University laboratories and technical schools want a six-axis desktop robot arm with a gripper for teaching and research. It will pick up small objects, sort them and hand them over. Students also teach it a path by taking hold of its hand and leading it, one-handed, with the drives off. After switching on it must know its pose without a homing run.

The laboratories run the arms themselves and repair them with their own technicians. Any drive must therefore be replaceable with hand tools and without soldering. The arm is carried between benches, bolted down at each, and used in dry rooms at 10 to 35 °C. Power and control come from the laboratory's own bench supply and adapter, over one lead. There is no space beside the arm for a control cabinet.

The maker is a small robotics firm. It has turning, milling, gear cutting, several kinds of 3D printing, sheet-metal work and electronics assembly, and regular suppliers for mouldings, castings, extrusions, motors, bearings and coatings.

| Item | Target or limit |
|---|---|
| Yearly volume | 200 arms |
| Payload | 0.5 kg, lifted and held anywhere within reach |
| Reach, shoulder axis to fingertips | at least 550 mm |
| Turn of the base | at least ±140° |
| Yaw and roll of the hand | at least ±80° each, in any combination |
| Gripper opening | 0 to at least 90 mm |
| Grip force per jaw | at least 25 N at any opening |
| Speed of each arm axis | at least 180°/s |
| Mass | at most 4 kg |
| Foot | at most 110 mm square |
| Bench fixing | four M5 bolts on a 74 mm square |
| Supply | 48 V DC, 350 W |
| Data | CAN, 1 Mbit/s |
| Connector | XT30 (2+2), power and data |

---

**What leading by hand asks of a joint**

Two needs pull against each other: 0.5 kg at more than half a metre, and an arm that a student can push about with the drives off. A motor's inertia is felt at the joint multiplied by the square of the gear ratio. A small motor behind 100:1 gives torque easily, but feels a hundred times heavier than the same motor behind 10:1. I take a wide outer-rotor motor and one planetary stage. Belts from motors in the base would lighten the arm, but they couple the axes and make repairs harder. So each joint is a self-contained module: motor, gears, encoders and driver board in one case, held by screws and connected by one plug. That also removes the control cabinet.

**Lengths and torques**

I set 184 mm from shoulder (J2) to elbow (J3). From there J4 lies 175 mm along the forearm and 62 mm across it, and J5 is 49 mm further. The fingertips end 205 mm beyond J5. In line this is 184 + 186 + 49 + 205 = 624 mm. The 62 mm offset lets the forearm fold over the upper arm: two 50 mm deep beams then lie 12 mm apart.

With estimated link masses, stretched level and with 0.5 kg at the tool point:

- J2: 2.55 kg at about 0.30 m gives 7.5 N m, the load at 0.594 m another 2.9, together 10.4 N m.
- J3: 1.75 kg at about 0.21 m and the load at 0.41 m, together 5.6 N m.
- J4: about 1.0 from the wrist and hand and 1.1 from the load, together 2.1 N m.
- J5, with its axis level and the tool out sideways: about 1.3 N m.
- J1 carries no weight about its axis and only has to accelerate the arm. J6 has the load near its axis.

Two module sizes cover this. The large one is 57 mm across, 10:1, 5 N m rated and 14 peak, for J1 to J3. The small one is 46 mm across, 9:1, 1.8 N m rated and 6 peak, for J4 to J6 and the gripper. Small modules throughout fail at J2, since 10.4 exceeds 6. Large ones throughout add about 0.14 kg at four places some 0.43 m out, or 2.4 N m, and leave J2 little to accelerate with.

J2, J3 and J4 are still above their continuous ratings at full stretch. Gearing of 20:1 at J2 would halve the motor's share, but quadruple the inertia that the student feels. I keep 10:1, so holding at full reach stays open until brakes carry the arm.

**Inside the module**

The large motor must give 14 / 10 = 1.4 N m. Its sun gear has 15 teeth of module 0.3, so each of three planets takes 1.4 / (3 × 0.00225) = 207 N. That calls for case-hardened 16MnCr5, hobbed. The ring gear is broached 42CrMo4. Cases and housings are turned from 6061. There are 1,400 modules a year in two sizes, and castings would need their bearing seats turned anyway. All seats of the gear housing are cut in one chucking, which keeps both output bearings in line.

For the pose at switch-on, a 29-tooth pinion on the rotor turns a 31-tooth wheel, each with its own magnet and sensor. The pair of readings repeats only after 31 rotor turns, which is more than three turns of either output.

**Forks at shoulder, elbow and wrist**

A student leading the hand also pushes sideways. 20 N at the fingertips puts about 12.5 N m across J2. The module's two output bearings are 12 mm apart and would see 1,040 N each. A second cheek with a 6800 bearing on the free side widens the span to 47 mm, and the force falls to about 265 N. J2, J3 and J4 get such forks. J1, J5, J6 and the gripper's crank hang on their modules' own bearings. At J1 that pair carries the whole arm's tilting moment, about 10.7 N m at full stretch, or 890 N on each bearing; this is to be tested.

**Printed links that don't creep loose**

At 200 arms a year, with some twenty different shells, I print the links in PETG. Upper arm and forearm are split in the middle plane and printed seam up, so the layers run along the beams. The upper arm's halves lie at 30° on the bed, which brings 253 mm of length down to 228. The cradle and the shoulder and elbow drive cheeks, which take the large outputs, are solid.

Plastic under a screw head creeps and the clamp force goes. At the three large outputs and J1's case, the screws therefore clamp flanged aluminium sleeves, metal to metal. J2's peak is 14,000 / (6 × 13.5) = 173 N per sleeve, or under 6 MPa on the print. All cases but J1's, and the outputs of J4 and the gripper, are still held through bare PETG; the clamp force left there must be worked out, or sleeves added. Hole distances scatter as prints shrink, so where two pegs place a piece, one seat is round and the other is a slot pointing at it.

**The hand**

J6 and the gripper's module stand back to back, 17 mm apart, and J6's case turns with the hand. Both plugs then lie under one hood, and a single loop of cable spans J4, J5 and J6. An aluminium hub and plate join J6's output to J5's.

For the jaws I compare a rack and pinion with a crank. Each jaw needs about 50 mm of stroke. A crank of 30 mm radius with two 50 mm links gives 52 mm in about 120° of turn, straight from the module. At the rated 1.8 N m each jaw gets 29 N at its weakest, near 62 mm opening, and 66 N fully open. A pinion of 30 mm radius would give 30 N everywhere and needs two racks. The jaws run on a bought 9 mm rail. 66 N at the fingertip, 96.5 mm above the links that push the jaw, is 6.4 N m against the carriage's 7.35, so the driver is held to the rated torque. The links' pivot also lies 17 mm beside the rail, which adds 1.1 N m about another axis. Added up, the two are slightly over the rating, so toward full opening the driver must lower the torque to hold each jaw at 33 N, and the carriages are to be tested there. Finger loops on the jaws give the student a hold.

**One bus through the arm**

A flat cable with a power pair and a CAN pair serves all seven modules. 350 W at 48 V is 7.3 A, and the contacts take 15 A. It crosses J1 in an open loop and winds round the drums at J2, J3 and J4. Six leads with plugs make it up. The loops at the base, the elbow and the hand are clamped at both ends. Stops beyond the travel keep a hand from winding up a cable; J4 still needs one just past 90° down. At J1 a tooth meets a lug at ±162°.

**Assembly and service**

Modules are built and tested first. J1 goes into the pedestal from below, then the cradle goes on. J2 and J3 are laid in the upper arm, which is closed and hung in its fork. The closed forearm slides onto the elbow from one side, the wrist enters it from the other, and the hand comes last. J6 and the gripper come off quickly. J2 and J3 need their cheeks off and the upper arm opened. J1 needs the upper arm out of its fork and the cradle off.

**Check against the brief**

- Volume, 200: the processes suit it; capacity is to be confirmed.
- Payload, 0.5 kg: lifted anywhere on peak torque, 14 N m against 10.4 at J2. Held anywhere: missed. At full stretch J2 needs 10.4 N m against 5 continuous, and the arm alone needs 7.5. Thermistors cut the current as the modules warm; holding times are to be tested, also at J5, whose 1.8 N m is a free-air rating. Before release, J2, J3 and J4 each need a brake that carries the resting arm with its load. The brakes add length and weight, so the drums' width, the torques and the mass must be worked out again.
- Reach: met, 624 mm against 550.
- Base turn: met, ±160° against ±140°.
- Yaw and roll: ±90° each alone. With yaw beyond 80° and roll beyond 50° toward the forearm, the plug hood can meet a wrist cheek. The controller therefore bars that corner under power; led by hand with the drives off, the hood can still touch the cheek there. ±80° together has no margin and is to be tested; if they touch, the cheek's rim must be cut back.
- Opening: met, 0 to 104 mm against 90.
- Grip: 29 N against 25, worked out before friction; the losses are to be worked out and tested.
- Speed: the modules run 315 and 430 rpm unloaded, far above 180°/s; to be tested under load.
- Mass: 3.0 to 3.3 kg by estimate without the brakes, under 4; to be weighed with them.
- Foot and bolts: met, 92 mm square with holes on 74. The arm must be bolted down; at full stretch over a corner, the weight pulls the most loaded bolt with under 100 N.
- Supply, data and connector: met as laid out; the limit on total power is to be tested. The bench supply needs a fuse, soft start, stop switch and brake resistor; I must ask the laboratories whether theirs have them.
- Leading by hand: stretched out, the arm weighs about 12 N at the fingertips, plus friction and the brakes' share; to be tested.
- Pose at switch-on: met, at least 3.1 output turns told apart against 0.9 used.
- Repair: met with hand tools and plugs. The gripper's module ends the bus, so I supply its spare with the termination already set. J1, J2 and J3 are long jobs.
- Rooms at 10 to 35 °C: not shown; the PETG round warm modules is to be tested for creep at 35 °C.
- Carrying: open; the brakes must also hold the arm folded.

Other weak spots are my own trades. There are no brakes, so the arm sinks when power goes and must be folded first. Power can also fail unannounced with a student's hand underneath. Before release, the brakes asked for under payload must therefore close by spring and stop the arm even from full speed, yet slip under a firm push, so that a trapped hand comes free. For leading they open only while a button at the finger loops is held. The model doesn't yet have the brakes or this button, and its drums are still sized without them. Both encoders sit before the gears, so they don't see gear play: up to 0.05 mm in a planet's bush at 11.25 mm radius is nearly 3 mm at 0.6 m when J1 reverses. Tooth backlash adds over 1 mm; the buyer must say what error is allowed. J1's printed stop is at its limit at peak torque and must become thicker or metal. J6's front end passes the wrist bracket with only 0.7 mm to spare, from which play and print scatter must be subtracted.

design.py (build123d, millimetres) builds the pieces and their assembly, and ends with product, the parts list, where each made piece names the folder of its shop programs. Its other words: bodies: what moves as one, the first standing still; joins: how the copies of a body hold; joints: a tree, each at 0 in the pose drawn; stops: copies that meet at the end of a range; loops: pins that close a linkage; couples: gears, screws, belts and cables; cables: drawn only; order: each copy with the way it comes from, and how far; show: about six seconds of the product at work; stands: false if it is held, hung or bolted down; mounted: what a wall, door or bench holds; yearly: how many are made in a year; spec: the ratings, loads, sizes and flows of such a product; drives: what moves each axis; tools: tool points with their payload; tolerances: datums, sizes and fits that matter, by piece. Part 1 of 3:

FILE: design.py
"""Six-axis desktop arm with a crank-driven parallel gripper: printed links on seven planetary joint modules."""
import math
from collections import defaultdict
from types import SimpleNamespace

from build123d import *


# ---------------------------------------------------------------- axes
SHOULDER_X, SHOULDER_Z = 8, 121          # J2 from the foot's centre
UPPER_ARM = 184                          # J2 to J3
FOREARM, ELBOW_OFFSET = 175, 62          # J3 to J4, along and across the beam
WRIST = 49                               # J4 to J5
UPPER_ARM_ANGLE, FOREARM_ANGLE = 127, 1.5
J1_TRAVEL, J2_TRAVEL, J3_TRAVEL = 160, 210, 230  # the controller's limits
PITCH_UP, PITCH_DOWN, YAW_TRAVEL, ROLL_TRAVEL = 60, 90, 90, 90  # upward, the cup comes to the forearm

# ---------------------------------------------------------------- common sizes
GAP = 1                                  # between shells that move
FIT = 0.2                                # across a printed seat
PITCH_PLAY = 0.3                         # more room each way for a spigot or dowel in a print, whose hole distances scatter as it shrinks
PRINT_GRIP = 0.06                        # interference of a bearing or sleeve in a print's machined seat
CLEAR = {2: 2.4, 2.5: 2.9, 3: 3.4, 4: 4.5, 5: 5.5}
PITCH = {2: 0.4, 2.5: 0.45, 3: 0.5, 4: 0.7}
SUNK_HEAD = 2.24                         # ISO 10642: head over thread diameter
HEAD_BORE, METAL_HEAD_BORE = 6.2, 6      # counterbores for M3, printed and milled
INSERT_LENGTH, INSERT_DEPTH, COVER_INSERT_DEPTH = 5, 6.5, 5.5  # heat-set inserts
DOWEL_D, DOWEL_LENGTH, DOWEL_DEPTH = 3, 6, 3.7  # they clock each output
HUB_SLEEVE, ROOF_SLEEVE = (5.5, 10), (4, 9)  # length and flange of the metal sleeves that lead the large modules' screws through a print
SLEEVE_HOLE_D, SLEEVE_FLANGE_T = 5.5, 1  # the holes are reamed
GRIP_T, GRIP_W, GRIP_H = 4, 4.2, 2       # a notch that squeezes the flat bus cable when two pieces are screwed together

# ---------------------------------------------------------------- joint modules; z = 0 is the rear face
CAP_T, CAP_SPIGOT_D, CAP_SPIGOT_H = 2, 33.4, 0.5
REAR_PCD, REAR_THREAD, REAR_DRILLED = 38.5, 7.5, 9
FRONT_THREAD, FRONT_DRILLED = 6, 6.8
SMALL_THREAD, SMALL_DRILLED = 4.8, 5.6   # M2 holes for cap and board
BOARD_SIDE, BOARD_CORNER, BOARD_T, BOARD_Z, BOARD_PLAY = 33, 5.7, 1.2, 8.2, 0.3
BOARD_SCREWS = [(0, 17.6), (0, -17.6)]
LEDGE_Y, LEDGE_CORNER = 14.6, 3
WEB_Z0, WEB_Z1 = 12.6, 14.3
POST_D, POST_STEP_D, STATOR_Z, END_TURNS = 13.96, 15.4, 16.5, 1.7
SHAFT_D, ROTOR_BEARING_D, ROTOR_BEARING_W, ROTOR_BEARING_Z, LIP_D = 5, 11, 5, 13.8, 9
SHAFT_END_Z, SHAFT_COLLAR_D, SHAFT_FLANGE_D, ROTOR_SEAT_D, SUN_SHANK = 11.3, 6.6, 10, 7, 6
BELL_T, CARRIER_BORE = 1.5, 8
PRESSURE_ANGLE, SUN_SHIFT, BACKLASH = 20, 0.4, 0.04  # shift and each gear's backlash in modules; planets and ring are shifted the other way
GEAR_RELIEF, PLANET_BUSH_WALL, END_FLOAT = 0.3, 1, 0.1
PLANET_PLAY = 0.05                       # of a bush as reamed, on its pin; it closes a little when it is pressed into its planet
KEY_D, KEY_LENGTH, RING_PLAY = 2.5, 5, 0.03  # two pins lie lengthwise between the ring gear and its housing, shut in by the bearings
PRELOAD = 0.04                           # the ring gear is so much longer than the carrier's posts, whose screws draw the output bearings tight
SHAFT_FLAT = 2                           # from the axis; it turns the encoder's pinion
RACE_GRIP, GEAR_GRIP, HUB_GRIP = 0.012, 0.02, 0.08  # interference of the rotor's outer rings (N7), of bushes and stud, and of the acetal pinion
ROTOR_GRIP, SUN_GRIP, PIN_GRIP = 0.045, 0.03, 0.02  # interference of rotor and sun, which carry the motor's torque, and of the planets' pins in the flange
PIN_POSITION = 0.012                     # zone of the holes for the planets' pins; each piece's three are drilled and reamed in one set-up
ROTOR_PILOT_D, ROTOR_LEAD = 6.9, 0.5     # the rotor slides freely over the shaft's end, and meets its seat on a short cone
OUTPUT_GRIP = 0.025                      # the output bearings (C3 play) drop into the warmed housing, and are still tight at 70 C
POST_THREAD, POST_DRILLED = 6, 7
TERMINAL_X, TERMINAL_PITCH, TERMINAL_W, TERMINAL_Z, PHASE_SOCKET_H = -15, 4.4, 3.2, 12, 3.5  # the stator's terminal block, which a slot in the web clocks
PHASE_PINS = [(TERMINAL_X, k * TERMINAL_PITCH) for k in (-1, 0, 1)]
THERMISTOR_PINS = [(TERMINAL_X, k * TERMINAL_PITCH / 2) for k in (-1, 1)]
PHASE_PIN_D, THERMISTOR_PIN_D, PIN_TIP_Z = 1, 0.6, 9
MAGNET_Z, PINION_TEETH, WHEEL_TEETH, ENCODER_MODULE, ENCODER_BACKLASH = 9.8, 29, 31, 0.3, 0.1
STUD_D, STUD_JOURNAL_D, STUD_HEAD_D, STUD_HEAD_T = 2, 2.5, 3.6, 0.5
ENCODER_X = (PINION_TEETH + WHEEL_TEETH) * ENCODER_MODULE / 2
SOCKET_X0, SOCKET_X1, SOCKET_W, SOCKET_H, NOTCH_W = 14.5, 22.3, 11, 4.3, 11.4
SOCKET_TOP = BOARD_Z - BOARD_T
PLUG_Z = SOCKET_TOP - SOCKET_H / 2
PAD_X, PAD_SIZE, SWITCH_H = -9.2, (8, 12), 1


def ring(radius, count, start=0):
    return [polar(radius, start + 360 * k / count) for k in range(count)]


def polar(radius, angle, about=(0, 0)):
    return about[0] + radius * math.cos(math.radians(angle)), about[1] + radius * math.sin(math.radians(angle))


def module_sizes(**given):
    m = SimpleNamespace(**given)
    m.r, m.front = m.d / 2, m.length - 1
    m.case_bore = m.d - 3.5
    m.motor_bore = m.case_bore - 0.3
    m.head_d = m.bearing_bore + 2
    m.gear_z1 = m.front - 1 - m.bearing_w
    m.gear_z0 = m.gear_z1 - m.gear_w
    m.spigot_z = m.gear_z0 - m.bearing_w
    m.carrier_z = m.spigot_z - 1
    m.bell_z = m.carrier_z - 0.5 - BELL_T
    m.post_z = m.bell_z - 1.2
    m.radial_z = (m.spigot_z + m.seam) / 2
    m.radial_angles = [360 / m.radial_screws * (k + 0.5) for k in range(m.radial_screws)]
    m.gear_bore = m.bearing_d - OUTPUT_GRIP
    m.keys, m.key_z = ring((m.gear_bore + KEY_D) / 2 - m.key_depth, 2), m.gear_z0 + KEY_LENGTH + 0.3
    m.annulus = m.sun + 2 * m.planet
    m.ratio = 1 + m.annulus / m.sun
    m.planet_bore = m.pin_d + 2 * PLANET_BUSH_WALL
    m.pins = ring((m.sun + m.planet) * m.module / 2, 3)
    m.posts = ring(m.post_circle / 2, 3, 60)
    m.output_holes = ring(m.output_pcd / 2, 6, 30)
    m.dowels = [polar(m.output_pcd / 2, a) for a in (60, -60)]
    m.front_holes = ring(m.front_pcd / 2, m.front_count, m.front_start)
    return m


SMALL = module_sizes(name="Small", d=46, length=44, seam=35, bearing_bore=30, bearing_d=37, bearing_w=4, gear_w=6, module=0.3, sun=12, planet=42,
                     pin_d=3, pin_length=14, shank_d=3, key_depth=1.25, post_circle=21.6, post_d=5.6, output_pcd=24, front_pcd=41.5, front_count=4, front_start=45,
                     radial_screws=8, stator_d=36, rotor_d=41.4, slots=18, poles=20, plug_x=27, rated=1.8, peak=6, rpm=430)
LARGE = module_sizes(name="Large", d=57, length=51, seam=41, bearing_bore=35, bearing_d=44, bearing_w=5, gear_w=7, module=0.3, sun=15, planet=60,
                     pin_d=4, pin_length=16, shank_d=3.5, key_depth=0.6, post_circle=27, post_d=6, output_pcd=27, front_pcd=50, front_count=6, front_start=0,
                     radial_screws=6, stator_d=46, rotor_d=52, slots=24, poles=28, plug_x=31.3, rated=5, peak=14, rpm=315)
REAR_HOLES = ring(REAR_PCD / 2, 4, 45)
CAP_SCREWS = ring(19.9, 2, 62.5)
PLUG_BODY = SMALL.plug_x - SOCKET_X1

# ---------------------------------------------------------------- pedestal
FOOT, FOOT_T, FOOT_CORNER, FOOT_BLEND, BENCH_HOLES = 92, 8, 7, 3, 74
PEDESTAL_D, PEDESTAL_H, PEDESTAL_SLOPE, PEDESTAL_BLEND = 77, 60, (6, 3), 2
PEDESTAL_TOP, CABLE_ROOM_D, CABLE_ROOM_H = ROOF_SLEEVE[0] + SLEEVE_FLANGE_T, 70, 24
J1_Z, J1_PLUG_ANGLE = PEDESTAL_H - PEDESTAL_TOP - LARGE.front, 240  # the plug lies aside, so that no cable pulls along it
J1_REAR_HOLES = ring(REAR_PCD / 2, 4, J1_PLUG_ANGLE + 45)
LID_Z, LID_T = 0.5, 3
BUS_HOLE, LEAD_HOLE, LEAD_HOLE_ANGLE, HOLES_Z = (12.5, 6), (17, 7), -22, 12.5  # each passes the plug at its lead's far end
LEAD_R, LEAD_EXIT, LEAD_Z = 31.5, -50, 11.5
LEAD_FORK, LEAD_GRIP, LOOP_FORK_ANGLE, LEAD_FORK_ANGLE = (5.4, 8), 1.8, 210, 275
LEAD_FORKS = [(LOOP_FORK_ANGLE, GRIP_W), (LEAD_FORK_ANGLE, 6)]  # the lid's screws draw each against a pad in the pedestal, and clamp base loop and supply leads
J1_OVERRUN, STOP_TOOTH_ANGLE, STOP_TOOTH_GAP, STOP_TOOTH_ROOT = 2, 17, 0.6, 1.5  # past either limit of J1, a tooth under the driven cheek meets a lug on the pedestal
STOP_LUG_R, STOP_LUG_H, STOP_LUG_AT = (23, 37), 4, 270  # the lug lies under the near cheek
STOP_LUG_ANGLE = 360 - 2 * (J1_TRAVEL + J1_OVERRUN) - STOP_TOOTH_ANGLE

# ---------------------------------------------------------------- shoulder, upper arm and forearm; z runs along the joint axes, toward the near side
DRUM_R, DRUM_HALF, DRUM_WALL = 34.5, 28, 3
CHEEK_R, CHEEK_T, COVER_T, EDGE = 30, 8, 2.5, 2
FORK = DRUM_HALF + GAP
CRADLE = (-SHOULDER_X, -26)
SHOULDER_LEAN = math.degrees(math.atan2(CRADLE[1], CRADLE[0]))
CHEEK_SCREWS = [polar(24, SHOULDER_LEAN + a, CRADLE) for a in (-69, -23, 23, 69)]
CHEEK_KEYS = [polar(19, SHOULDER_LEAN + a, CRADLE) for a in (-46, 46)]
CHEEK_PEG_D, CHEEK_DOWEL_D, CHEEK_DOWEL_LENGTH = 5, 6, 12  # printed pegs on the free side, steel dowels on the driven one
CHEEK_DOWEL_TIGHT, CHEEK_DOWEL_FREE = CHEEK_DOWEL_D - 0.05, CHEEK_DOWEL_D + 0.05  # reamed in cheek and cradle
CHEEK_DOWEL_DEPTH = CHEEK_DOWEL_LENGTH + 0.5 - CHEEK_T + COVER_T
CRADLE_FLANGE_D, CRADLE_FLARE_D, CRADLE_FLARE_Z, GROOVE_DEPTH, GROOVE_HALF = 43, 53, (63.5, 83), 3.5, 4
HUB_D = 36
BEAM_DEPTH, UPPER_HALF, FOREARM_HALF, BEAM_CHAMFER, BEAM_BLEND, ROOT_BLEND, BEAM_WALL = 50, 22, 20, 7, 4, 2.5, 3.5
BEAM_CLEAR = BEAM_DEPTH / 2 + GAP
CHANNEL_R, CHANNEL_HALF = 31.8, 3.3      # cable way round the modules
J2_MOUTH, J3_MOUTH = (163, 197), (-17, 125)  # where it is open; J3's reaches past the forearm's inlet at full stretch
BED_SLANT = 30                           # the upper arm's halves lie slantwise on the printer's bed
UPPER_RIBS = (52, UPPER_ARM - 52)
UPPER_BOSSES = [(x, y) for x in UPPER_RIBS for y in (-13, 13)]
BUS_BOARD, BUS_BOARD_T, BUS_SOCKET_Y, BUS_BOARD_SCREWS = (42, 36), 1.6, 5.8, [(0, 14), (0, -14)]
BUS_BOARD_Z = SOCKET_H / 2 + BUS_BOARD_T  # its plugs lie on the seam
BOSS_D, SPIGOT_D, SPIGOT_H, SEAM_SEAT, RIB_T = 10, 7, 1.5, 3.5, 2
SEAM_HOLE_D = 3.6                        # ISO 273 coarse for M3
KNEE = (18, ELBOW_OFFSET)
KNEE_LEAN = math.degrees(math.atan2(KNEE[1], KNEE[0]))
ELBOW_BOLTS = [polar(20.5, KNEE_LEAN + a, KNEE) for a in (45, 135, 225, 315)]
BOLT_BOSS_D, BOLT_SPIGOT_D, ELBOW_SPIGOT_H, WRIST_SPIGOT_H = 14, 10, 8, 3
FOREARM_BOSSES = [(x, ELBOW_OFFSET + 10) for x in (68, 120)]
SPLITTER_AT, SPLITTER, SPLITTER_WAIST, OUTLET_Y = (76, ELBOW_OFFSET - 11), (14, 12, 13), 4, 3
SPLITTER_MOUTHS = [(-1, 0), (1, OUTLET_Y), (1, -OUTLET_Y)]  # end and offset of the inlet, the outlet to J4 and J5, and that to the hand
SPLITTER_GRIP_X = SPLITTER[0] / 2 + PLUG_BODY + 0.3 + GRIP_T / 2
LOOP_SLOT_X = (45, 59)
PEG_D, PEG_H = 4, 3
IDLER_D, IDLER_BEARING_D, IDLER_W, IDLER_SHANK_D, IDLER_FLANGE_D, IDLER_FLANGE_T = 10, 19, 5, 12, 16, 1  # bearing 6800 on its pin

# ---------------------------------------------------------------- wrist
WRIST_DRUM_R, WRIST_FLAT, WRIST_HALF, WRIST_CHEEK_R, WRIST_CHEEK_T, WRIST_OVAL = 26.5, 24.8, 23, 24, 7, 27
WRIST_LANE_R, WRIST_LANE_Z = 24.2, (12, 18.4)  # cable way under J4
WRIST_MOUTHS = [(250, 305), (338, 382)]  # where it is open; the first reaches past the forearm's window at full pitch down
RIM_ROOM_D = 49.8                        # about J5: a hollow in the drum's flat, through which J6's front rim swings
WRIST_FORK = WRIST_HALF + GAP
WRIST_COVER_T = 2.2
WRIST_BOLTS = [(-35, 13.5), (-35, -13.5)]
CABLE_SLOT_X, CABLE_SLOT = -41, (5, 12)
J4_PLUG_ANGLE = 60
SHELF_Y, SHELF_T, SHELF_CHAMFER = 38, 9, 2
SHELF_SEAT, TONGUE_ROOM_D = 3.5, 39      # J5's screw heads are sunk above the way of the roll plate's tongue
CUP_R, CUP_BULGE, CUP_TOP, CUP_SEAT = 26, 7, 5, 2
NECK = [(20.5, 15.5), (30, 24)]
YAW_HUB_D, YAW_HUB_Y0, YAW_SEAT_Y, TONGUE_Y, TONGUE_HALF, CROSS_Y, CROSS_Z, CROSS_SEAT = 32, 23.5, 33.5, 31.5, 10, 27.2, 6, 6
YAW_HUB_Y1 = SHELF_Y - 1
YAW_SCREWS = [polar(SMALL.output_pcd / 2, a) for a in (-90, -30, 30, 90)]
YAW_DOWELS = [(-x, y) for x, y in SMALL.dowels]
CROSS_SCREWS = [(CROSS_Z, CROSS_Y), (-CROSS_Z, CROSS_Y)]
ROLL_X, ROLL_PLATE_T, ROLL_PLATE_R = -8, 7, 16.5
ROLL_SCREWS = ring(SMALL.output_pcd / 2, 6)
ROLL_DOWELS = [(y, x) for x, y in SMALL.dowels]
STOP_SCREW_D, STOP_SCREW_LENGTH, STOP_SCREW_PROUD, STOP_SCREW_SLOT = 3, 8, 3, (0.5, 1)  # past either limit of J6, a plain shank meets the roll plate's tongue
STOP_SCREWS = [(x, y) for x, y in SMALL.front_holes if x < 0]  # the two lower threads in J6's front

# ---------------------------------------------------------------- hand; z runs along the tool, y is up
COUPLING, COUPLING_FLANGE, COUPLING_BOSS_D, COUPLING_FLATS, SLEEVE_D = 17, 3.5, 26, 22, 35
COUPLING_SCREWS = {66: COUPLING_BOSS_D / 2 - 0.2, 114: COUPLING_BOSS_D / 2 - 0.2, 0: COUPLING_FLATS / 2, 180: COUPLING_FLATS / 2}  # angle: the face of its insert
HOOD_LENGTH, HOOD_W, HOOD_TOP, HOOD_WALL, HOOD_ROOF, HOOD_CORNER, HOOD_SCREW_Z = 37, 15, 28.7, 1.6, 1.2, 3, 2.2
HOOD_SLOT_Z, HOOD_RIB_Z = (-6.2, -1), (-10.5, -8)  # the rib clamps the wrist loop on J6's rim
FRAME_Z = ROLL_X + SMALL.length + COUPLING + SMALL.front
FRAME_W, FRAME_END, FRAME_H, FRAME_PLATE_R, FRAME_PLATE_T, FRAME_SEAT = 190, 7.5, 11, 24, 4.5, 3
BAR_Z0, BAR_Z1, END_Z, BRIDGE_HALF, RAMP_X, FRAME_EDGE = 7, 17, 30, 23, (25, 37), 0.8
RAIL_LENGTH, RAIL_W, RAIL_H, RAIL_PITCH = 174, 9, 6.5, 20        # MGN9 rail
CARRIAGE, CARRIAGE_H, CARRIAGE_HOLES = (28.9, 20, 8), 10, (10, 15)  # MGN9C carriage
RAIL_SCREWS = [(x, 0) for x in (-50, -30, 30, 50)]
CRANK_R, CRANK_Z0, CRANK_T, CRANK_DISC_R, CRANK_END_R, CRANK_HUB_D = 30, 5, 5, 16.5, 6, 31
LINK, LINK_W, LINK_T, LINK_BOW, LINK_PLAY = 50, 9, 4.4, 7, 0.3
LINK_Z = CRANK_Z0 + CRANK_T + LINK_PLAY
BUSH_D, BUSH_BORE, BUSH_LENGTH, BUSH_FLANGE_D, BUSH_FLANGE_T = 5, 3.1, 5, 8, 0.8
PIVOT_X, PIVOT_Y, PIVOT_BOSS_D, CARRIAGE_X = 24, -17, 9, 21
PIVOT_Z = LINK_Z + LINK_T + LINK_PLAY
JAW_Z0, JAW_W, JAW_HALF, JAW_KINK, JAW_KINK_T, WINDOW_Z1, JAW_WINDOW_HALF = 19, 34, 22, 46, 16, 65, 11.5
SADDLE_Z0 = BAR_Z1 + CARRIAGE_H
SADDLE_Z1 = SADDLE_Z0 + 5
TIP_Z0, TIP_Z1, TIP_ROOT, TIP_END, TIP_HALF, PAD_T, TIP_SCREW_Z, TENON = 79, 109, 10, 4, 5, 3.5, 69.5, (4, 12, 4)  # screw and tenon
LOOP_T, LOOP_X0, LOOP_X, LOOP_Y, LOOP_R, LOOP_HOLE_R, LOOP_TOP = 8, 21.3, 21, -55, 19, 13, 13
JAW_X = 50
JAW_X_MAX = FRAME_W / 2 - FRAME_END - CARRIAGE[0] / 2 - CARRIAGE_X

ADD, CUT, KEEP = Mode.ADD, Mode.SUBTRACT, Mode.INTERSECT
ON_BASE = (Align.CENTER, Align.CENTER, Align.MIN)


# ================================================================ features that many pieces share
def rods(points, d, z0, z1, mode=ADD, plane=Plane.XY):
    with Locations(*[plane.location * Pos(x, y, min(z0, z1)) for x, y in points]):
        Cylinder(d / 2, abs(z1 - z0), align=ON_BASE, mode=mode)


def bores(points, d, z0, z1, plane=Plane.XY):
    rods(points, d, z0, z1, CUT, plane)


def cones(points, d0, z0, d1, z1, mode=CUT, plane=Plane.XY):
    (z0, d0), (z1, d1) = sorted([(z0, d0), (z1, d1)])
    with Locations(*[plane.location * Pos(x, y, z0) for x, y in points]):
        Cone(d0 / 2, d1 / 2, z1 - z0, align=ON_BASE, mode=mode)


def block(xs, ys, zs, mode=ADD, plane=Plane.XY):
    with Locations(plane.location * Pos(sum(xs) / 2, sum(ys) / 2, sum(zs) / 2)):
        Box(*(abs(b - a) for a, b in (xs, ys, zs)), mode=mode)


def prism(sketch, z0, z1, mode=ADD, plane=Plane.XY):
    extrude(sketch.moved(plane.offset(z0).location), z1 - z0, dir=plane.z_dir, mode=mode)


def countersunk(points, size, face, far, plane=Plane.XY):
    way = math.copysign(1, far - face)
    bores(points, CLEAR[size], face, far, plane)
    cones(points, SUNK_HEAD * size, face, CLEAR[size], face + way * (SUNK_HEAD * size - CLEAR[size]) / 2, plane=plane)


def counterbored(points, face, seat, far, plane=Plane.XY):
    bores(points, CLEAR[3], face, far, plane)
    bores(points, HEAD_BORE, face, seat, plane)


def tapped(points, size, face, way, thread, drilled):
    bores(points, size, face, face + way * thread)
    bores(points, size - PITCH[size], face, face + way * drilled)


def seat(points, d, face, floor, lead=0.4, plane=Plane.XY):
    """A bore with a lead-in at its mouth."""
    bores(points, d, face, floor, plane)
    cones(points, d + 2 * lead, face, d, face + math.copysign(lead, floor - face), plane=plane)


def slotted_seat(points, toward, d, face, floor, lead=0.4, plane=Plane.XY):
    """A seat drawn out along the line to a fixed point: it holds its spigot only across that line."""
    ends = (-PITCH_PLAY, 0), (PITCH_PLAY, 0)
    for x, y in points:
        inward = Plane(plane.location * Plane((x, y, face), x_dir=(toward[0] - x, toward[1] - y, 0), z_dir=(0, 0, floor - face)).location)
        prism(oval(*ends, d / 2), 0, abs(floor - face), CUT, inward)
        extrude(oval(*ends, d / 2 + lead).moved(inward.location), lead, taper=45, mode=CUT)


def paired_seats(pair, d, face, floor, lead=0.4, plane=Plane.XY):
    """For two pegs or dowels in a print: a round seat places the piece, and a slot that points at it keeps it from turning."""
    seat(pair[:1], d, face, floor, lead, plane)
    slotted_seat(pair[1:], pair[0], d, face, floor, lead, plane)


def spigots(points, d, root, end, lead=0.4):
    neck = end - math.copysign(lead, end - root)
    rods(points, d, root, neck)
    cones(points, d, neck, d - 2 * lead, end, ADD)


def dowel_holes(points, face, way, plane=Plane.XY):
    paired_seats(points, DOWEL_D + 0.1, face, face + way * DOWEL_DEPTH, 0.3, plane)


def sleeve_seats(points, sleeve, face, outer, plane=Plane.XY):
    """Each sleeve ends flush with the face that meets the module; its flange is sunk from the outer side."""
    length, flange = sleeve
    shoulder = face + math.copysign(length, outer - face)
    bores(points, flange + 2 * FIT, shoulder, outer, plane)
    bores(points, SLEEVE_HOLE_D, face, shoulder, plane)


def soften(part, z, size=EDGE):
    """Rounds the rim of the face at z: a bevel, which prints on the bed, blended into the side."""
    face = part.faces().filter_by(Plane.XY).sort_by(lambda f: abs(f.center().Z - z))[0]
    inward = math.copysign(size, part.part.center().Z - z)
    chamfer(face.outer_wire().edges(), size)
    fillet([e for e in part.edges() if all(abs((e @ t).Z - z - inward) < 1e-4 for t in (0, 0.5, 1))], min(1.5 * size, 2 * (part.part.bounding_box().size.Z - size)))


def oval(a, b, radius):
    with BuildSketch() as sketch:
        SlotCenterPoint(((a[0] + b[0]) / 2, (a[1] + b[1]) / 2), b, 2 * radius)
    return sketch.sketch


def outline(*points, corner=0):
    area = sum(a[0] * b[1] - b[0] * a[1] for a, b in zip(points, points[1:] + points[:1]))
    with BuildSketch() as sketch:
        Polygon(*(points if area > 0 else points[::-1]), align=None)
        if corner:
            fillet(sketch.vertices(), corner)
    return sketch.sketch


def sector(centre, radius, start, end):
    with BuildSketch() as sketch:
        add(outline(centre, *[polar(2 * radius, start + (end - start) * k / 4, centre) for k in range(5)]))
        with Locations(centre):
            Circle(radius, mode=KEEP)
    return sketch.sketch


def mouth(centre, inner, outer, start, end):
    """Opens a cable way through a drum's wall, between two rounded lips."""
    with BuildSketch() as sketch:
        add(sector(centre, outer + 1, start, end))
        with Locations(centre):
            Circle(inner - 1, mode=CUT)
        with Locations(*[polar((inner + outer) / 2, a, centre) for a in (start, end)]):
            Circle((outer - inner) / 2 - 0.05, mode=CUT)
    return sketch.sketch


def toothed(module, teeth, shift=0, backlash=BACKLASH, internal=False):
    """Involute teeth with rounded roots, one of them on +x; internal: the bore of a ring gear, which has a tooth on +x."""
    pitch, slope = module * teeth / 2, math.radians(PRESSURE_ANGLE)
    base = pitch * math.cos(slope)
    foot, top = max(base, pitch + (shift - 1) * module), pitch + (shift + 1) * module
    floor, crest = (foot, top + module / 4) if internal else (pitch + (shift - 1.25) * module, top)
    involute = lambda r: math.tan(math.acos(base / r)) - math.acos(base / r)
    thickness = math.pi / 2 + 2 * shift * math.tan(slope) + (backlash if internal else -backlash)
    middle, step = 180 / teeth * internal, 360 / teeth
    flank = lambda r, side, turn=0: polar(r, middle + turn + side * math.degrees(thickness / teeth + involute(pitch) - involute(r)))
    heights = (foot, 0.6 * foot + 0.4 * top, top)
    with BuildLine() as tooth:
        ThreePointArc(*[flank(r, -1) for r in heights])
        ThreePointArc(flank(top, -1), polar(crest, middle), flank(top, 1))
        ThreePointArc(*[flank(r, 1) for r in heights[::-1]])
        ThreePointArc(flank(foot, 1), polar(floor, middle + step / 2), flank(foot, -1, step))
    with BuildSketch() as sketch:
        make_face([edge.rotate(Axis.Z, k * step) for k in range(teeth) for edge in tooth.edges()])
    return sketch.sketch


def contour(profile):
    """The closed (r, z) contour of a turned piece from its outside and inside; a third number breaks that corner."""
    corners, points = [*profile[0], *profile[1][::-1]], []
    for k, (r, z, *edge) in enumerate(corners):
        for other in (corners[k - 1], corners[(k + 1) % len(corners)]) if edge else ():
            share = edge[0] / math.dist((r, z), other[:2])
            points.append((r + (other[0] - r) * share, z + (other[1] - z) * share))
        points += [] if edge else [(r, z)]
    return points


def turned(outside, inside=None):
    inside = inside or [(0, outside[0][1]), (0, outside[-1][1])]
    revolve(outline(*contour((outside, inside))).moved(Plane.XZ.location), Axis.Z)


def radial(angle, z=0):
    """The plane through the axis whose normal points outward at that angle."""
    return Plane((0, 0, z), x_dir=(0, 0, 1), z_dir=(*polar(1, angle), 0))


CENTRE = [(0, 0)]
ACROSS_Y = Plane((0, 0, 0), x_dir=(1, 0, 0), z_dir=(0, 1, 0))


# ================================================================ joint module: made pieces
def case_profile(m):
    seat_r = (ROTOR_BEARING_D - RACE_GRIP) / 2
    return ([(m.r, CAP_T, 0.2), (m.r, m.seam, 0.2)],
            [(LIP_D / 2, CAP_T), (LIP_D / 2, ROTOR_BEARING_Z), (seat_r, ROTOR_BEARING_Z), (seat_r, m.post_z, 0.3),
             (m.case_bore / 2, m.post_z), (m.case_bore / 2, m.seam, 0.3)])


def board_outline(play=0):
    return outline(*ring((BOARD_SIDE / 2 + play) * math.sqrt(2), 4), corner=BOARD_CORNER + play)


def encoder_room():
    """The board's pocket between the two ledges that it rests on."""
    with BuildSketch() as sketch:
        add(board_outline(BOARD_PLAY))
        Rectangle(2 * BOARD_SIDE, 2 * LEDGE_Y, mode=KEEP)
        fillet([v for v in sketch.vertices() if abs(abs(v.Y) - LEDGE_Y) < 1e-6], LEDGE_CORNER)
    return sketch.sketch


def terminal_outline(play=0):
    return oval(PHASE_PINS[0], PHASE_PINS[-1], TERMINAL_W / 2 + play)


def make_case(m):
    with BuildPart() as part:
        turned(*case_profile(m))
        for inner, floor in ((POST_D, STATOR_Z), (POST_STEP_D, WEB_Z1)):
            with BuildSketch(Plane.XY.offset(floor)):
                Circle(m.motor_bore / 2)
                Circle(inner / 2, mode=CUT)
            extrude(amount=m.post_z - floor, mode=CUT)
        prism(board_outline(BOARD_PLAY), CAP_T, BOARD_Z, CUT)
        prism(encoder_room(), BOARD_Z, WEB_Z0, CUT)
        block((SOCKET_X0, m.r + 1), (-NOTCH_W / 2, NOTCH_W / 2), (CAP_T, SOCKET_TOP + 0.2), CUT)
        tapped(REAR_HOLES, 3, CAP_T, 1, REAR_THREAD, REAR_DRILLED)
        tapped(CAP_SCREWS, 2, CAP_T, 1, SMALL_THREAD, SMALL_DRILLED)
        tapped(BOARD_SCREWS, 2, BOARD_Z, 1, SMALL_THREAD - 1.2, SMALL_DRILLED - 1.2)
        prism(terminal_outline(FIT / 2), WEB_Z0, WEB_Z1, CUT)
        bores([(ENCODER_X, 0)], STUD_D, WEB_Z0, WEB_Z1)
        for angle in m.radial_angles:
            countersunk(CENTRE, 2, m.r, m.case_bore / 2 - 0.5, radial(angle, m.radial_z))
    return part.part


def housing_profile(m):
    spigot, seat_r, lip = m.case_bore / 2 - 0.015, m.gear_bore / 2, m.bearing_d / 2 - 1.25
    return ([(spigot, m.spigot_z, 0.4), (spigot, m.seam), (m.r, m.seam, 0.2), (m.r, m.front, 0.3)],
            [(seat_r, m.spigot_z, 0.3), (seat_r, m.front - 1), (lip, m.front - 1), (lip, m.front)])


def make_gear_housing(m):
    with BuildPart() as part:
        turned(*housing_profile(m))
        tapped(m.front_holes, 3, m.front, -1, FRONT_THREAD, FRONT_DRILLED)
        for angle in m.radial_angles:
            bores(CENTRE, 2, m.bearing_d / 2 - 0.5, m.r, radial(angle, m.radial_z))
        bores(m.keys, KEY_D + RING_PLAY, m.spigot_z, m.key_z)
    return part.part


def flange_profile(m, start=None):
    seat_r = m.bearing_bore / 2 + 0.003
    lead = [(seat_r - 0.3, start), (seat_r - 0.3, m.gear_z1)] if start else [(seat_r - 0.3, m.gear_z1)]
    return [*lead, (seat_r, m.gear_z1 + 0.3), (seat_r, m.front - 1), (m.head_d / 2, m.front - 1), (m.head_d / 2, m.length, 0.3)], None


def make_output_flange(m):
    with BuildPart() as part:
        turned(*flange_profile(m))
        rods(m.posts, m.post_d, m.gear_z0, m.gear_z1)
        tapped(m.posts, 2.5, m.gear_z0, 1, POST_THREAD, POST_DRILLED)
        bores(m.pins, m.pin_d - PIN_GRIP, m.gear_z1, m.length)
        bores(m.output_holes, 3, m.gear_z1, m.length)
        bores(m.dowels, DOWEL_D, m.length, m.length - DOWEL_DEPTH)
    return part.part


def carrier_profile(m):
    seat_r = m.bearing_bore / 2 + 0.003
    return ([(m.head_d / 2, m.carrier_z, 0.2), (m.head_d / 2, m.spigot_z), (seat_r, m.spigot_z), (seat_r, m.gear_z0, 0.3)],
            [(CARRIER_BORE / 2, m.carrier_z), (CARRIER_BORE / 2, m.gear_z0)])


def make_carrier_plate(m):
    with BuildPart() as part:
        turned(*carrier_profile(m))
        bores(m.pins, m.pin_d, m.carrier_z, m.gear_z0)
        countersunk(m.posts, 2.5, m.carrier_z, m.gear_z0)
    return part.part


def shaft_profile(m):
    shoulder, top, journal, seat_r = ROTOR_BEARING_Z + 2 * ROTOR_BEARING_W, m.gear_z0 - 0.2, SHAFT_D / 2 + 0.002, (ROTOR_SEAT_D + ROTOR_GRIP) / 2
    seat_end, pilot_r = m.bell_z + BELL_T, ROTOR_PILOT_D / 2
    return ([(journal, SHAFT_END_Z, 0.3), (journal, shoulder), (SHAFT_COLLAR_D / 2, shoulder), (SHAFT_COLLAR_D / 2, m.bell_z - 0.8), (SHAFT_FLANGE_D / 2, m.bell_z - 0.8),
             (SHAFT_FLANGE_D / 2, m.bell_z), (seat_r, m.bell_z), (seat_r, seat_end), (pilot_r, seat_end + ROTOR_LEAD), (pilot_r, top, 0.3)],
            [(0, SHAFT_END_Z), (0, top - SUN_SHANK - 1), (m.shank_d / 2, top - SUN_SHANK - 1), (m.shank_d / 2, top)])


def make_rotor_shaft(m):
    with BuildPart() as part:
        turned(*shaft_profile(m))
        block((SHAFT_FLAT, SHAFT_D), (-SHAFT_D, SHAFT_D), (SHAFT_END_Z, ROTOR_BEARING_Z), CUT)
    return part.part


def cap_profile(m):
    return [(m.r, 0, 0.3), (m.r, CAP_T), (CAP_SPIGOT_D / 2, CAP_T), (CAP_SPIGOT_D / 2, CAP_T + CAP_SPIGOT_H, 0.3)], None


def make_rear_cap(m):
    with BuildPart() as part:
        turned(*cap_profile(m))
        bores(REAR_HOLES, CLEAR[3], 0, CAP_T + CAP_SPIGOT_H)
        countersunk(CAP_SCREWS, 2, 0, CAP_T)
    return part.part


def sun_profile(m, stock=0):
    shoulder, shank, tip = m.gear_z0 - 0.2, (m.shank_d + SUN_GRIP) / 2 + stock, (m.sun / 2 + 1 + SUN_SHIFT) * m.module
    return [(shank, shoulder - SUN_SHANK, 0.3), (shank, shoulder), (tip, shoulder), (tip, m.gear_z1 - GEAR_RELIEF)], None


def make_sun(m):  # the small set's teeth are too fine to sinter, and are cut like the large one's
    shoulder = m.gear_z0 - 0.2
    with BuildPart() as part:
        spigots(CENTRE, m.shank_d + SUN_GRIP, shoulder, shoulder - SUN_SHANK, 0.3)
        prism(toothed(m.module, m.sun, SUN_SHIFT), shoulder, m.gear_z1 - GEAR_RELIEF)
    return part.part


def planet_profile(m, stock=0):
    z0, z1, bore, tip = m.gear_z0 + GEAR_RELIEF, m.gear_z1 - GEAR_RELIEF, m.planet_bore / 2 - stock, (m.planet / 2 + 1 - SUN_SHIFT) * m.module
    return [(tip, z0), (tip, z1)], [(bore, z0), (bore, z1)]


def make_planet(m):
    with BuildPart() as part:
        prism(toothed(m.module, m.planet, -SUN_SHIFT), m.gear_z0 + GEAR_RELIEF, m.gear_z1 - GEAR_RELIEF)
        bores(CENTRE, m.planet_bore, m.gear_z0, m.gear_z1)
    return part.part


def planet_bush_profile(m):
    z0, z1, outside, bore = m.gear_z0 + END_FLOAT / 2, m.gear_z1 - END_FLOAT / 2, (m.planet_bore + GEAR_GRIP) / 2, (m.pin_d + PLANET_PLAY) / 2
    return [(outside, z0), (outside, z1, 0.2)], [(bore, z0), (bore, z1)]


def make_planet_bush(m):
    """It stands out of both faces of its planet, and takes the end thrust."""
    with BuildPart() as part:
        turned(*planet_bush_profile(m))
    return part.part


def ring_gear_profile(m):
    """The blank: the teeth's tips are cut with their flanks."""
    r, rim, tip = (m.gear_bore - RING_PLAY) / 2, m.bearing_d / 2 - 1.25, (m.annulus / 2 - 1 - SUN_SHIFT) * m.module - 0.05
    z0, z1, low, high = m.gear_z0 - PRELOAD, m.gear_z1, m.gear_z0 + GEAR_RELIEF, m.gear_z1 - GEAR_RELIEF
    return [(r, z0, 0.3), (r, z1, 0.3)], [(rim, z0), (rim, low), (tip, low), (tip, high), (rim, high), (rim, z1)]


def ring_gear_bore(m):
    return toothed(m.module, m.annulus, -SUN_SHIFT, internal=True)


def make_ring_gear(m):
    with BuildPart() as part:
        turned(*ring_gear_profile(m))
        prism(ring_gear_bore(m), m.gear_z0, m.gear_z1, CUT)
        bores(m.keys, KEY_D + RING_PLAY, m.gear_z0 - 1, m.gear_z1)
    return part.part


def stud_profile():
    neck, journal, shank = MAGNET_Z + STUD_HEAD_T, (STUD_JOURNAL_D - 0.05) / 2, (STUD_D + GEAR_GRIP) / 2
    return [(STUD_HEAD_D / 2, MAGNET_Z), (STUD_HEAD_D / 2, neck), (journal, neck), (journal, WEB_Z0), (shank, WEB_Z0), (shank, WEB_Z1, 0.2)], None


def make_encoder_stud():
    """Its head keeps the wheel off the sensor; its shoulder stops on the web."""
    with BuildPart() as part:
        turned(*stud_profile())
    return part.part


def make_driver_board():
    with BuildPart() as part:
        prism(board_outline(), 0, BOARD_T)
        bores(BOARD_SCREWS, 2.2, 0, BOARD_T)
    return part.part


# ================================================================ joint module: bought pieces
def make_stator(m):
    top, yoke, tips = m.bell_z - 0.5 - END_TURNS, 9, m.stator_d / 2 - 0.8
    coil = 0.86 * (yoke + 2) * 2 * math.pi / m.slots
    with BuildPart() as part:
        rods(CENTRE, 2 * yoke + 3, STATOR_Z, top)
        with Locations((0, 0, (STATOR_Z + top) / 2)), PolarLocations((yoke + 2 + tips) / 2, m.slots):
            Box(tips - yoke - 2, coil, top - STATOR_Z + 2 * END_TURNS)
            Box(tips - yoke + 0.4 - 1, coil / 2, top - STATOR_Z)
        bores(CENTRE, 14, STATOR_Z, top)
        prism(terminal_outline(), TERMINAL_Z + 0.4, STATOR_Z)
        prism(terminal_outline(-0.4), TERMINAL_Z, TERMINAL_Z + 0.4)
        rods(PHASE_PINS, PHASE_PIN_D, PIN_TIP_Z, TERMINAL_Z)
        rods(THERMISTOR_PINS, THERMISTOR_PIN_D, PIN_TIP_Z, TERMINAL_Z)
    return part.part


def make_rotor(m):
    r, magnet_r = m.rotor_d / 2, m.stator_d / 2 + 0.4
    with BuildPart() as part:
        turned([(r, STATOR_Z), (r, m.bell_z + BELL_T)], [(r - 1, STATOR_Z), (r - 1, m.bell_z), (ROTOR_SEAT_D / 2, m.bell_z), (ROTOR_SEAT_D / 2, m.bell_z + BELL_T)])
        with Locations((0, 0, STATOR_Z)), PolarLocations((magnet_r + r - 0.8) / 2, m.poles):
            Box(r - 0.8 - magnet_r, 4, m.bell_z - 0.5 - END_TURNS - STATOR_Z, align=ON_BASE)
    return part.part


def make_phase_socket():
    with BuildPart() as part:
        prism(terminal_outline(), BOARD_Z, BOARD_Z + PHASE_SOCKET_H)
        for pins, d in ((PHASE_PINS, PHASE_PIN_D), (THERMISTOR_PINS, THERMISTOR_PIN_D)):
            seat(pins, d, BOARD_Z + PHASE_SOCKET_H, PIN_TIP_Z - 0.5)
    return part.part


def make_bearing_ring(bore, outside, width, outer):
    parting = bore + 0.32 * (outside - bore)
    with BuildPart() as part:
        if outer:
            turned([(outside / 2, 0, 0.3), (outside / 2, width, 0.3)], [(parting / 2 + 0.2, 0), (parting / 2 + 0.2, width)])
        else:
            turned([(parting / 2, 0), (parting / 2, width)], [(bore / 2, 0), (bore / 2, width)])
    return part.part


def make_encoder_pinion():
    with BuildPart() as part:
        prism(toothed(ENCODER_MODULE, PINION_TEETH, backlash=ENCODER_BACKLASH), MAGNET_Z, WEB_Z0 - GEAR_RELIEF)
        rods(CENTRE, SHAFT_COLLAR_D, WEB_Z0 - GEAR_RELIEF, ROTOR_BEARING_Z)
        bores(CENTRE, SHAFT_D - HUB_GRIP, SHAFT_END_Z, ROTOR_BEARING_Z)
        block((SHAFT_FLAT, SHAFT_D / 2), (-1.6, 1.6), (SHAFT_END_Z, ROTOR_BEARING_Z))
    return part.part


def make_encoder_wheel():
    with BuildPart() as part:
        prism(toothed(ENCODER_MODULE, WHEEL_TEETH, backlash=ENCODER_BACKLASH), MAGNET_Z, WEB_Z0 - GEAR_RELIEF)
        rods(CENTRE, STUD_HEAD_D + 1, WEB_Z0 - GEAR_RELIEF, WEB_Z0 - END_FLOAT / 2)
        bores(CENTRE, STUD_JOURNAL_D, MAGNET_Z, WEB_Z0)
        bores(CENTRE, STUD_HEAD_D + 2 * FIT, MAGNET_Z, MAGNET_Z + STUD_HEAD_T + END_FLOAT / 2)
    return part.part


def make_thermal_pad():
    with BuildPart() as part:
        with Locations((PAD_X, 0, CAP_T + CAP_SPIGOT_H)):
            Box(*PAD_SIZE, SOCKET_TOP - SWITCH_H - CAP_T - CAP_SPIGOT_H, align=ON_BASE)
    return part.part


def plug_nose():
    """Two corners are bevelled, so that the plug goes in one way only."""
    w, z0, z1 = SOCKET_W / 2 - 0.8, PLUG_Z - 1.4, PLUG_Z + 1.4
    return outline((-w, z0), (w - 0.9, z0), (w, z0 + 0.9), (w, z1 - 0.9), (w - 0.9, z1), (-w, z1))


def make_bus_socket():
    with BuildPart() as part:
        block((SOCKET_X0, SOCKET_X1), (-SOCKET_W / 2, SOCKET_W / 2), (SOCKET_TOP - SOCKET_H, SOCKET_TOP))
        prism(plug_nose(), SOCKET_X1 - 4.5, SOCKET_X1, CUT, Plane.YZ)
    return part.part


def make_bus_plug(m):
    with BuildPart() as part:
        block((SOCKET_X1, m.plug_x), (-SOCKET_W / 2, SOCKET_W / 2), (SOCKET_TOP - SOCKET_H, SOCKET_TOP))
        prism(plug_nose(), SOCKET_X1 - 4, SOCKET_X1, ADD, Plane.YZ)
    return part.part


# ================================================================ pedestal and shoulder
def sleeve_profile(sleeve):
    length, flange = sleeve
    top, shank = length + SLEEVE_FLANGE_T, (SLEEVE_HOLE_D + PRINT_GRIP) / 2
    return [(shank, 0, 0.2), (shank, length), (flange / 2, length), (flange / 2, top)], [(CLEAR[3] / 2, 0), (CLEAR[3] / 2, top)]


def make_sleeve(sleeve):
    """The screw clamps it to the module, metal to metal; the print bears on its shank and under its flange."""
    with BuildPart() as part:
        turned(*sleeve_profile(sleeve))
    return part.part

def make_pedestal():
    corners, r = ring(BENCH_HOLES / math.sqrt(2), 4, 45), PEDESTAL_D / 2
    ceiling, (run, drop) = PEDESTAL_H - PEDESTAL_TOP, PEDESTAL_SLOPE
    rim = lambda part, z: [e for e in part.edges().filter_by(GeomType.CIRCLE) if abs(e.radius - r) < 1e-6 and abs(e.arc_center.Z - z) < 1e-6]
    with BuildPart() as part:
        with BuildSketch():
            RectangleRounded(FOOT, FOOT, FOOT_CORNER)
        extrude(amount=FOOT_T)
        chamfer(part.edges().group_by(Axis.Z)[-1], 1)
        turned([(r, FOOT_T), (r, PEDESTAL_H - drop), (r - run, PEDESTAL_H)])
        fillet(rim(part, PEDESTAL_H - drop), PEDESTAL_BLEND)
        fillet(rim(part, FOOT_T), FOOT_BLEND)
        with BuildSketch(Plane.XY.offset(ceiling)):
            add(sector((0, 0), STOP_LUG_R[1], STOP_LUG_AT - STOP_LUG_ANGLE / 2, STOP_LUG_AT + STOP_LUG_ANGLE / 2))
            Circle(STOP_LUG_R[0], mode=CUT)
        extrude(amount=PEDESTAL_TOP + STOP_LUG_H)
        seat(CENTRE, CABLE_ROOM_D, 0, CABLE_ROOM_H)
        for angle, height in LEAD_FORKS:
            block((LARGE.r, CABLE_ROOM_D / 2 + 1), (-LEAD_FORK[1] / 2, LEAD_FORK[1] / 2), (LEAD_Z + height / 2, CABLE_ROOM_H), ADD, Plane.XY.rotated((0, 0, angle)))
        seat(CENTRE, LARGE.d + 2 * FIT, CABLE_ROOM_H, ceiling, 1)
        bores(CENTRE, LARGE.d + 2 * FIT + 2, 0, CABLE_ROOM_H)
        bores(CENTRE, LARGE.head_d + 1, ceiling, PEDESTAL_H)
        sleeve_seats(LARGE.front_holes, ROOF_SLEEVE, ceiling, PEDESTAL_H)
        bores(corners, CLEAR[5], 0, FOOT_T)  # M5 bench bolts
        bores(corners, 10, FOOT_T - 2.5, FOOT_T)
        for (width, height), angle in ((BUS_HOLE, 180), (LEAD_HOLE, LEAD_HOLE_ANGLE)):
            with BuildSketch(radial(angle, HOLES_Z).offset(LEAD_R)):
                RectangleRounded(height, width, 2)
            extrude(amount=r + FOOT_BLEND - LEAD_R, mode=CUT)
    return part.part


def make_base_lid():
    floor, outer, across = LID_Z + LID_T - 1, LEAD_R + LEAD_FORK[0] / 2, (-LEAD_FORK[1] / 2, LEAD_FORK[1] / 2)
    with BuildPart() as part:
        turned([(CABLE_ROOM_D / 2 - FIT, LID_Z, 0.4), (CABLE_ROOM_D / 2 - FIT, LID_Z + LID_T, 0.6), (24, LID_Z + LID_T), (24, J1_Z)],
               [(0, LID_Z), (0, LID_Z + LID_T), (14.5, LID_Z + LID_T), (14.5, J1_Z)])
        countersunk(J1_REAR_HOLES, 3, LID_Z, J1_Z)
        for angle, height in LEAD_FORKS:
            outward, top = Plane.XY.rotated((0, 0, angle)), LEAD_Z + height / 2 - FIT
            block((outer - LEAD_FORK[0], outer), across, (floor, top), ADD, outward)
            block((LEAD_R - LEAD_GRIP / 2, LEAD_R + LEAD_GRIP / 2), (-LEAD_FORK[1], LEAD_FORK[1]), (LEAD_Z - height / 2, top), CUT, outward)
        # A post behind J1's plug keeps it in its socket.
        block((LARGE.plug_x + 0.3, outer), across, (floor, J1_Z + SOCKET_TOP), ADD, Plane.XY.rotated((0, 0, J1_PLUG_ANGLE)))
    return part.part


def beam_sweep(angle, half, side):
    """Clears the way of the upper arm's beam, which lies at that angle at one end of its travel."""
    block((-70, 70), (side * BEAM_CLEAR, -side * 70), (-half, half), CUT, Plane.XY.rotated((0, 0, angle)))


CRADLE_BENCH = Plane((-SHOULDER_X, -SHOULDER_Z, 0), x_dir=(-1, 0, 0), z_dir=(0, 1, 0))


def make_cradle():
    """Its origin lies on J2."""
    bench, output = CRADLE_BENCH, J1_Z + LARGE.length
    with BuildPart() as part:
        rods([CRADLE], 2 * CHEEK_R, -FORK, FORK)
        rods(CENTRE, CRADLE_FLANGE_D, PEDESTAL_H + 0.6, CRADLE_FLARE_Z[0], plane=bench)
        cones(CENTRE, CRADLE_FLANGE_D, CRADLE_FLARE_Z[0], CRADLE_FLARE_D, CRADLE_FLARE_Z[1], ADD, bench)
        rods(CENTRE, HUB_D, output, PEDESTAL_H + 0.6, plane=bench)
        bores(CENTRE, 2 * (DRUM_R + GAP), -FORK, FORK)
        bores(CENTRE, 2 * (DRUM_R + GAP + GROOVE_DEPTH), -GROOVE_HALF, GROOVE_HALF)
        block((-70, 0), (-BEAM_CLEAR - GROOVE_DEPTH, 0), (-GROOVE_HALF, GROOVE_HALF), CUT)  # the groove runs on under the folded arm
        beam_sweep(180, UPPER_HALF + 0.5, 1)
        beam_sweep(180 - J2_TRAVEL, FORK, -1)
        block((-70, 0), (CHEEK_SCREWS[0][1] + 6, 0), (-FORK, FORK), CUT)
        fillet(part.edges().filter_by(Axis.Z).sort_by(Axis.X)[-1], 2)
        sleeve_seats(LARGE.output_holes, HUB_SLEEVE, output, SHOULDER_Z, bench)
        dowel_holes(LARGE.dowels, output, 1, bench)
        for side in (1, -1):
            bores(CHEEK_SCREWS, 4, side * FORK, side * (FORK - INSERT_DEPTH + 1))
        paired_seats(CHEEK_KEYS, CHEEK_PEG_D + FIT, FORK, FORK - PEG_H - 0.5)
        seat(CHEEK_KEYS, CHEEK_DOWEL_FREE, -FORK, CHEEK_DOWEL_DEPTH - FORK)
    return part.part


def idler_seat(face):
    seat(CENTRE, IDLER_BEARING_D - PRINT_GRIP, face, face + IDLER_W)
    bores(CENTRE, IDLER_D + 5, face, face + IDLER_W + 0.5)


def facing(points, angle):
    """A module's pattern as the piece opposite has it."""
    return [polar(math.hypot(x, y), angle - math.degrees(math.atan2(y, x))) for x, y in points]


def output_face(m, angle, face, outer):
    """The pattern of a module's output flange in a driven cheek; angle: the way between its two dowels."""
    if m is LARGE:
        sleeve_seats(facing(m.output_holes, angle), HUB_SLEEVE, face, outer)
    else:
        countersunk(facing(m.output_holes, angle), 3, outer, face)
    dowel_holes(facing(m.dowels, angle), face, -1)


SHOULDER_PEGS = [polar(23, SHOULDER_LEAN + 180 + a) for a in (-55, 55)]
ELBOW_PEGS = [polar(23.5, KNEE_LEAN + 180 + a) for a in (-60, 60)]
WRIST_PEGS = [polar(18.5, a) for a in (-60, 60)]
WRIST_HEEL = (-WRIST_OVAL, 0)
DRUM_OUTPUT = DRUM_HALF - DRUM_WALL - LARGE.length


def cover_seat(far_centre, pegs, outer):
    """Two pegs place the cover; two screws into inserts, one at each end's centre, hold it."""
    paired_seats(pegs, PEG_D + FIT, outer, outer + PEG_H + 0.5)
    bores([(0, 0), far_centre], 3, outer, outer + COVER_INSERT_DEPTH)


def make_shoulder_cheek():
    with BuildPart() as part:
        prism(oval((0, 0), CRADLE, CHEEK_R), FORK, FORK + CHEEK_T)
        soften(part, FORK + CHEEK_T)
        spigots(CHEEK_KEYS, CHEEK_PEG_D, FORK, FORK - PEG_H)
        counterbored(CHEEK_SCREWS, FORK + CHEEK_T, FORK + 3.5, FORK)
        idler_seat(FORK)
    return part.part


def make_shoulder_drive_cheek():
    outer, flank = -FORK - CHEEK_T + COVER_T, math.tan(math.radians(STOP_TOOTH_ANGLE / 2))
    tooth = outline(*[(side * flank * z, z) for side, z in ((1, outer), (1, -FORK), (-1, -FORK), (-1, outer))])
    with BuildPart() as part:
        prism(oval((0, 0), CRADLE, CHEEK_R), outer, -FORK)
        prism(tooth, PEDESTAL_H + STOP_TOOTH_GAP, SHOULDER_Z + CRADLE[1], ADD, CRADLE_BENCH)
        fillet(part.edges().filter_by(GeomType.ELLIPSE), STOP_TOOTH_ROOT)
        spigots(CENTRE, HUB_D, -FORK, DRUM_OUTPUT)
        seat(CHEEK_KEYS, CHEEK_DOWEL_TIGHT, -FORK, outer)
        output_face(LARGE, SHOULDER_LEAN, DRUM_OUTPUT, outer)
        countersunk(CHEEK_SCREWS, 3, outer, -FORK)
        cover_seat(CRADLE, SHOULDER_PEGS, outer)
    return part.part


def make_cover(far_centre, radius, outer, thickness, pegs):
    with BuildPart() as part:
        prism(oval((0, 0), far_centre, radius), outer, outer + thickness)
        soften(part, outer, thickness - 0.7)
        spigots(pegs, PEG_D, outer + thickness, outer + thickness + PEG_H)
        countersunk([(0, 0), far_centre], 2, outer, outer + thickness)
    return part.part


def make_shoulder_cover():
    return make_cover(CRADLE, CHEEK_R, -FORK - CHEEK_T, COVER_T, SHOULDER_PEGS)


def idler_profile():
    shoulder = DRUM_WALL + GAP
    return [(IDLER_FLANGE_D / 2, 0, 0.2), (IDLER_FLANGE_D / 2, IDLER_FLANGE_T), (IDLER_SHANK_D / 2 + 0.04, IDLER_FLANGE_T), (IDLER_SHANK_D / 2 + 0.04, shoulder, 0.3),
            (IDLER_D / 2, shoulder), (IDLER_D / 2, shoulder + IDLER_W, 0.4)], None


def make_idler_pin():
    with BuildPart() as part:
        turned(*idler_profile())
    return part.part


# ================================================================ upper arm and forearm
def beam_section(half, side, wall=0, y=0):
    depth, top, bevel = BEAM_DEPTH / 2 - wall, side * (half - wall), BEAM_CHAMFER - 0.6 * wall
    with BuildSketch() as sketch:
        add(outline((y - depth, 0), (y + depth, 0), (y + depth, top - side * bevel), (y + depth - bevel, top), (y - depth + bevel, top), (y - depth, top - side * bevel)))
        if not wall:
            fillet([v for v in sketch.vertices() if abs(v.Y) > 1], BEAM_BLEND)
    return sketch.sketch


def seam_bosses(points, half, side):
    """The near half takes the inserts, the far half the screws and the spigots.
    The first spigot places the halves and the last lines them up in a slot; those between are thinner, and only bear on their inserts."""
    first, *between, last = points
    rods(points, BOSS_D, 0, side * (half - 1))
    if side > 0:
        seat([first, *between], SPIGOT_D + FIT, 0, SPIGOT_H, 0.3)
        slotted_seat([last], first, SPIGOT_D + FIT, 0, SPIGOT_H, 0.3)
        bores(points, 4, SPIGOT_H, SPIGOT_H + INSERT_DEPTH)
    else:
        for spot in points:
            spigots([spot], SPIGOT_D - 2 * PITCH_PLAY if spot in between else SPIGOT_D, 0, SPIGOT_H, 0.3)
        bores(points, SEAM_HOLE_D, -half, SPIGOT_H)
        bores(points, HEAD_BORE, -half, -SEAM_SEAT)


def rear_wall(centre, holes, face):
    """Where a module's rear face is screwed on, with the idler pin behind it."""
    countersunk([(centre[0] + x, centre[1] + y) for x, y in holes], 3, face + DRUM_WALL, face)
    bores([centre], IDLER_SHANK_D, face, face + DRUM_WALL)
    bores([centre], IDLER_FLANGE_D + 2 * FIT, face, face + IDLER_FLANGE_T)


def blend_root(part, beam):
    """Rounds the corner in which a beam, about to be added, meets what is there."""
    body = part.part
    add(beam)
    fillet([e for e in new_edges(body, beam, combined=part.part) if abs(e.center().Z) > 1], ROOT_BLEND)


def make_beam(half, side, y, x0, x1):
    with BuildPart() as part:
        prism(beam_section(half, side, 0, y), x0, x1, ADD, Plane.YZ)
    return part.part


def make_upper_arm(side):
    drums, floor = [(0, 0), (UPPER_ARM, 0)], side * (DRUM_HALF - DRUM_WALL)
    posts = [(UPPER_ARM / 2 + x, y) for x, y in BUS_BOARD_SCREWS]
    with BuildPart() as part:
        rods(drums, 2 * DRUM_R, 0, side * (DRUM_HALF - GAP))
        cones(drums, 2 * DRUM_R, side * (DRUM_HALF - GAP), 2 * (DRUM_R - GAP), side * DRUM_HALF, ADD)
        blend_root(part, make_beam(UPPER_HALF, side, 0, 0, UPPER_ARM))
        prism(beam_section(UPPER_HALF, side, BEAM_WALL), 0, UPPER_ARM, CUT, Plane.YZ)
        bores(drums, LARGE.d + 2 * FIT, 0, floor)
        bores(drums, 2 * CHANNEL_R, 0, side * CHANNEL_HALF)
        cones(drums, LARGE.d + 2 * FIT + 1.2, side * CHANNEL_HALF, LARGE.d + 2 * FIT, side * (CHANNEL_HALF + 0.6))
        for x in UPPER_RIBS:
            block((x - RIB_T / 2, x + RIB_T / 2), (-BEAM_DEPTH / 2 + 2, BEAM_DEPTH / 2 - 2), (0, side * (UPPER_HALF - 5.5)))
            block((x - RIB_T / 2, x + RIB_T / 2), (-BEAM_DEPTH / 2 + 5.5, BEAM_DEPTH / 2 - 5.5), (0, side * (UPPER_HALF - 2)))
            block((x - GRIP_T / 2, x + GRIP_T / 2), (-2 * BUS_SOCKET_Y, 2 * BUS_SOCKET_Y), (0, side * (UPPER_HALF - 2)))
        seam_bosses(UPPER_BOSSES, UPPER_HALF, side)
        for x in UPPER_RIBS:
            for y in (-BUS_SOCKET_Y, BUS_SOCKET_Y):
                block((x - GRIP_T, x + GRIP_T), (y - GRIP_W / 2, y + GRIP_W / 2), (0, side * GRIP_H / 2), CUT)
        if side > 0:
            rods(posts, BOSS_D - 1, BUS_BOARD_Z, UPPER_HALF - 2)
            bores(posts, 4, BUS_BOARD_Z, BUS_BOARD_Z + INSERT_DEPTH + 1)
        for (x, _), inward, angles in zip(drums, (1, -1), (J2_MOUTH, J3_MOUTH)):
            prism(mouth((x, 0), CHANNEL_R, DRUM_R, *angles), *sorted((0, side * CHANNEL_HALF)), CUT)
            if side > 0:
                block((x, x + inward * (LARGE.plug_x + 0.5)), (-NOTCH_W / 2 - 0.3, NOTCH_W / 2 + 0.3), (0, floor - 2), CUT)
                rear_wall((x, 0), REAR_HOLES, floor)
            else:
                bores([(x, 0)], LARGE.head_d + 2, floor, -DRUM_HALF)
                countersunk([(x + u, v) for u, v in LARGE.front_holes], 3, -DRUM_HALF, floor)
    with BuildPart() as slanted:
        add(part.part, rotation=(0, 0, BED_SLANT))
    return slanted.part
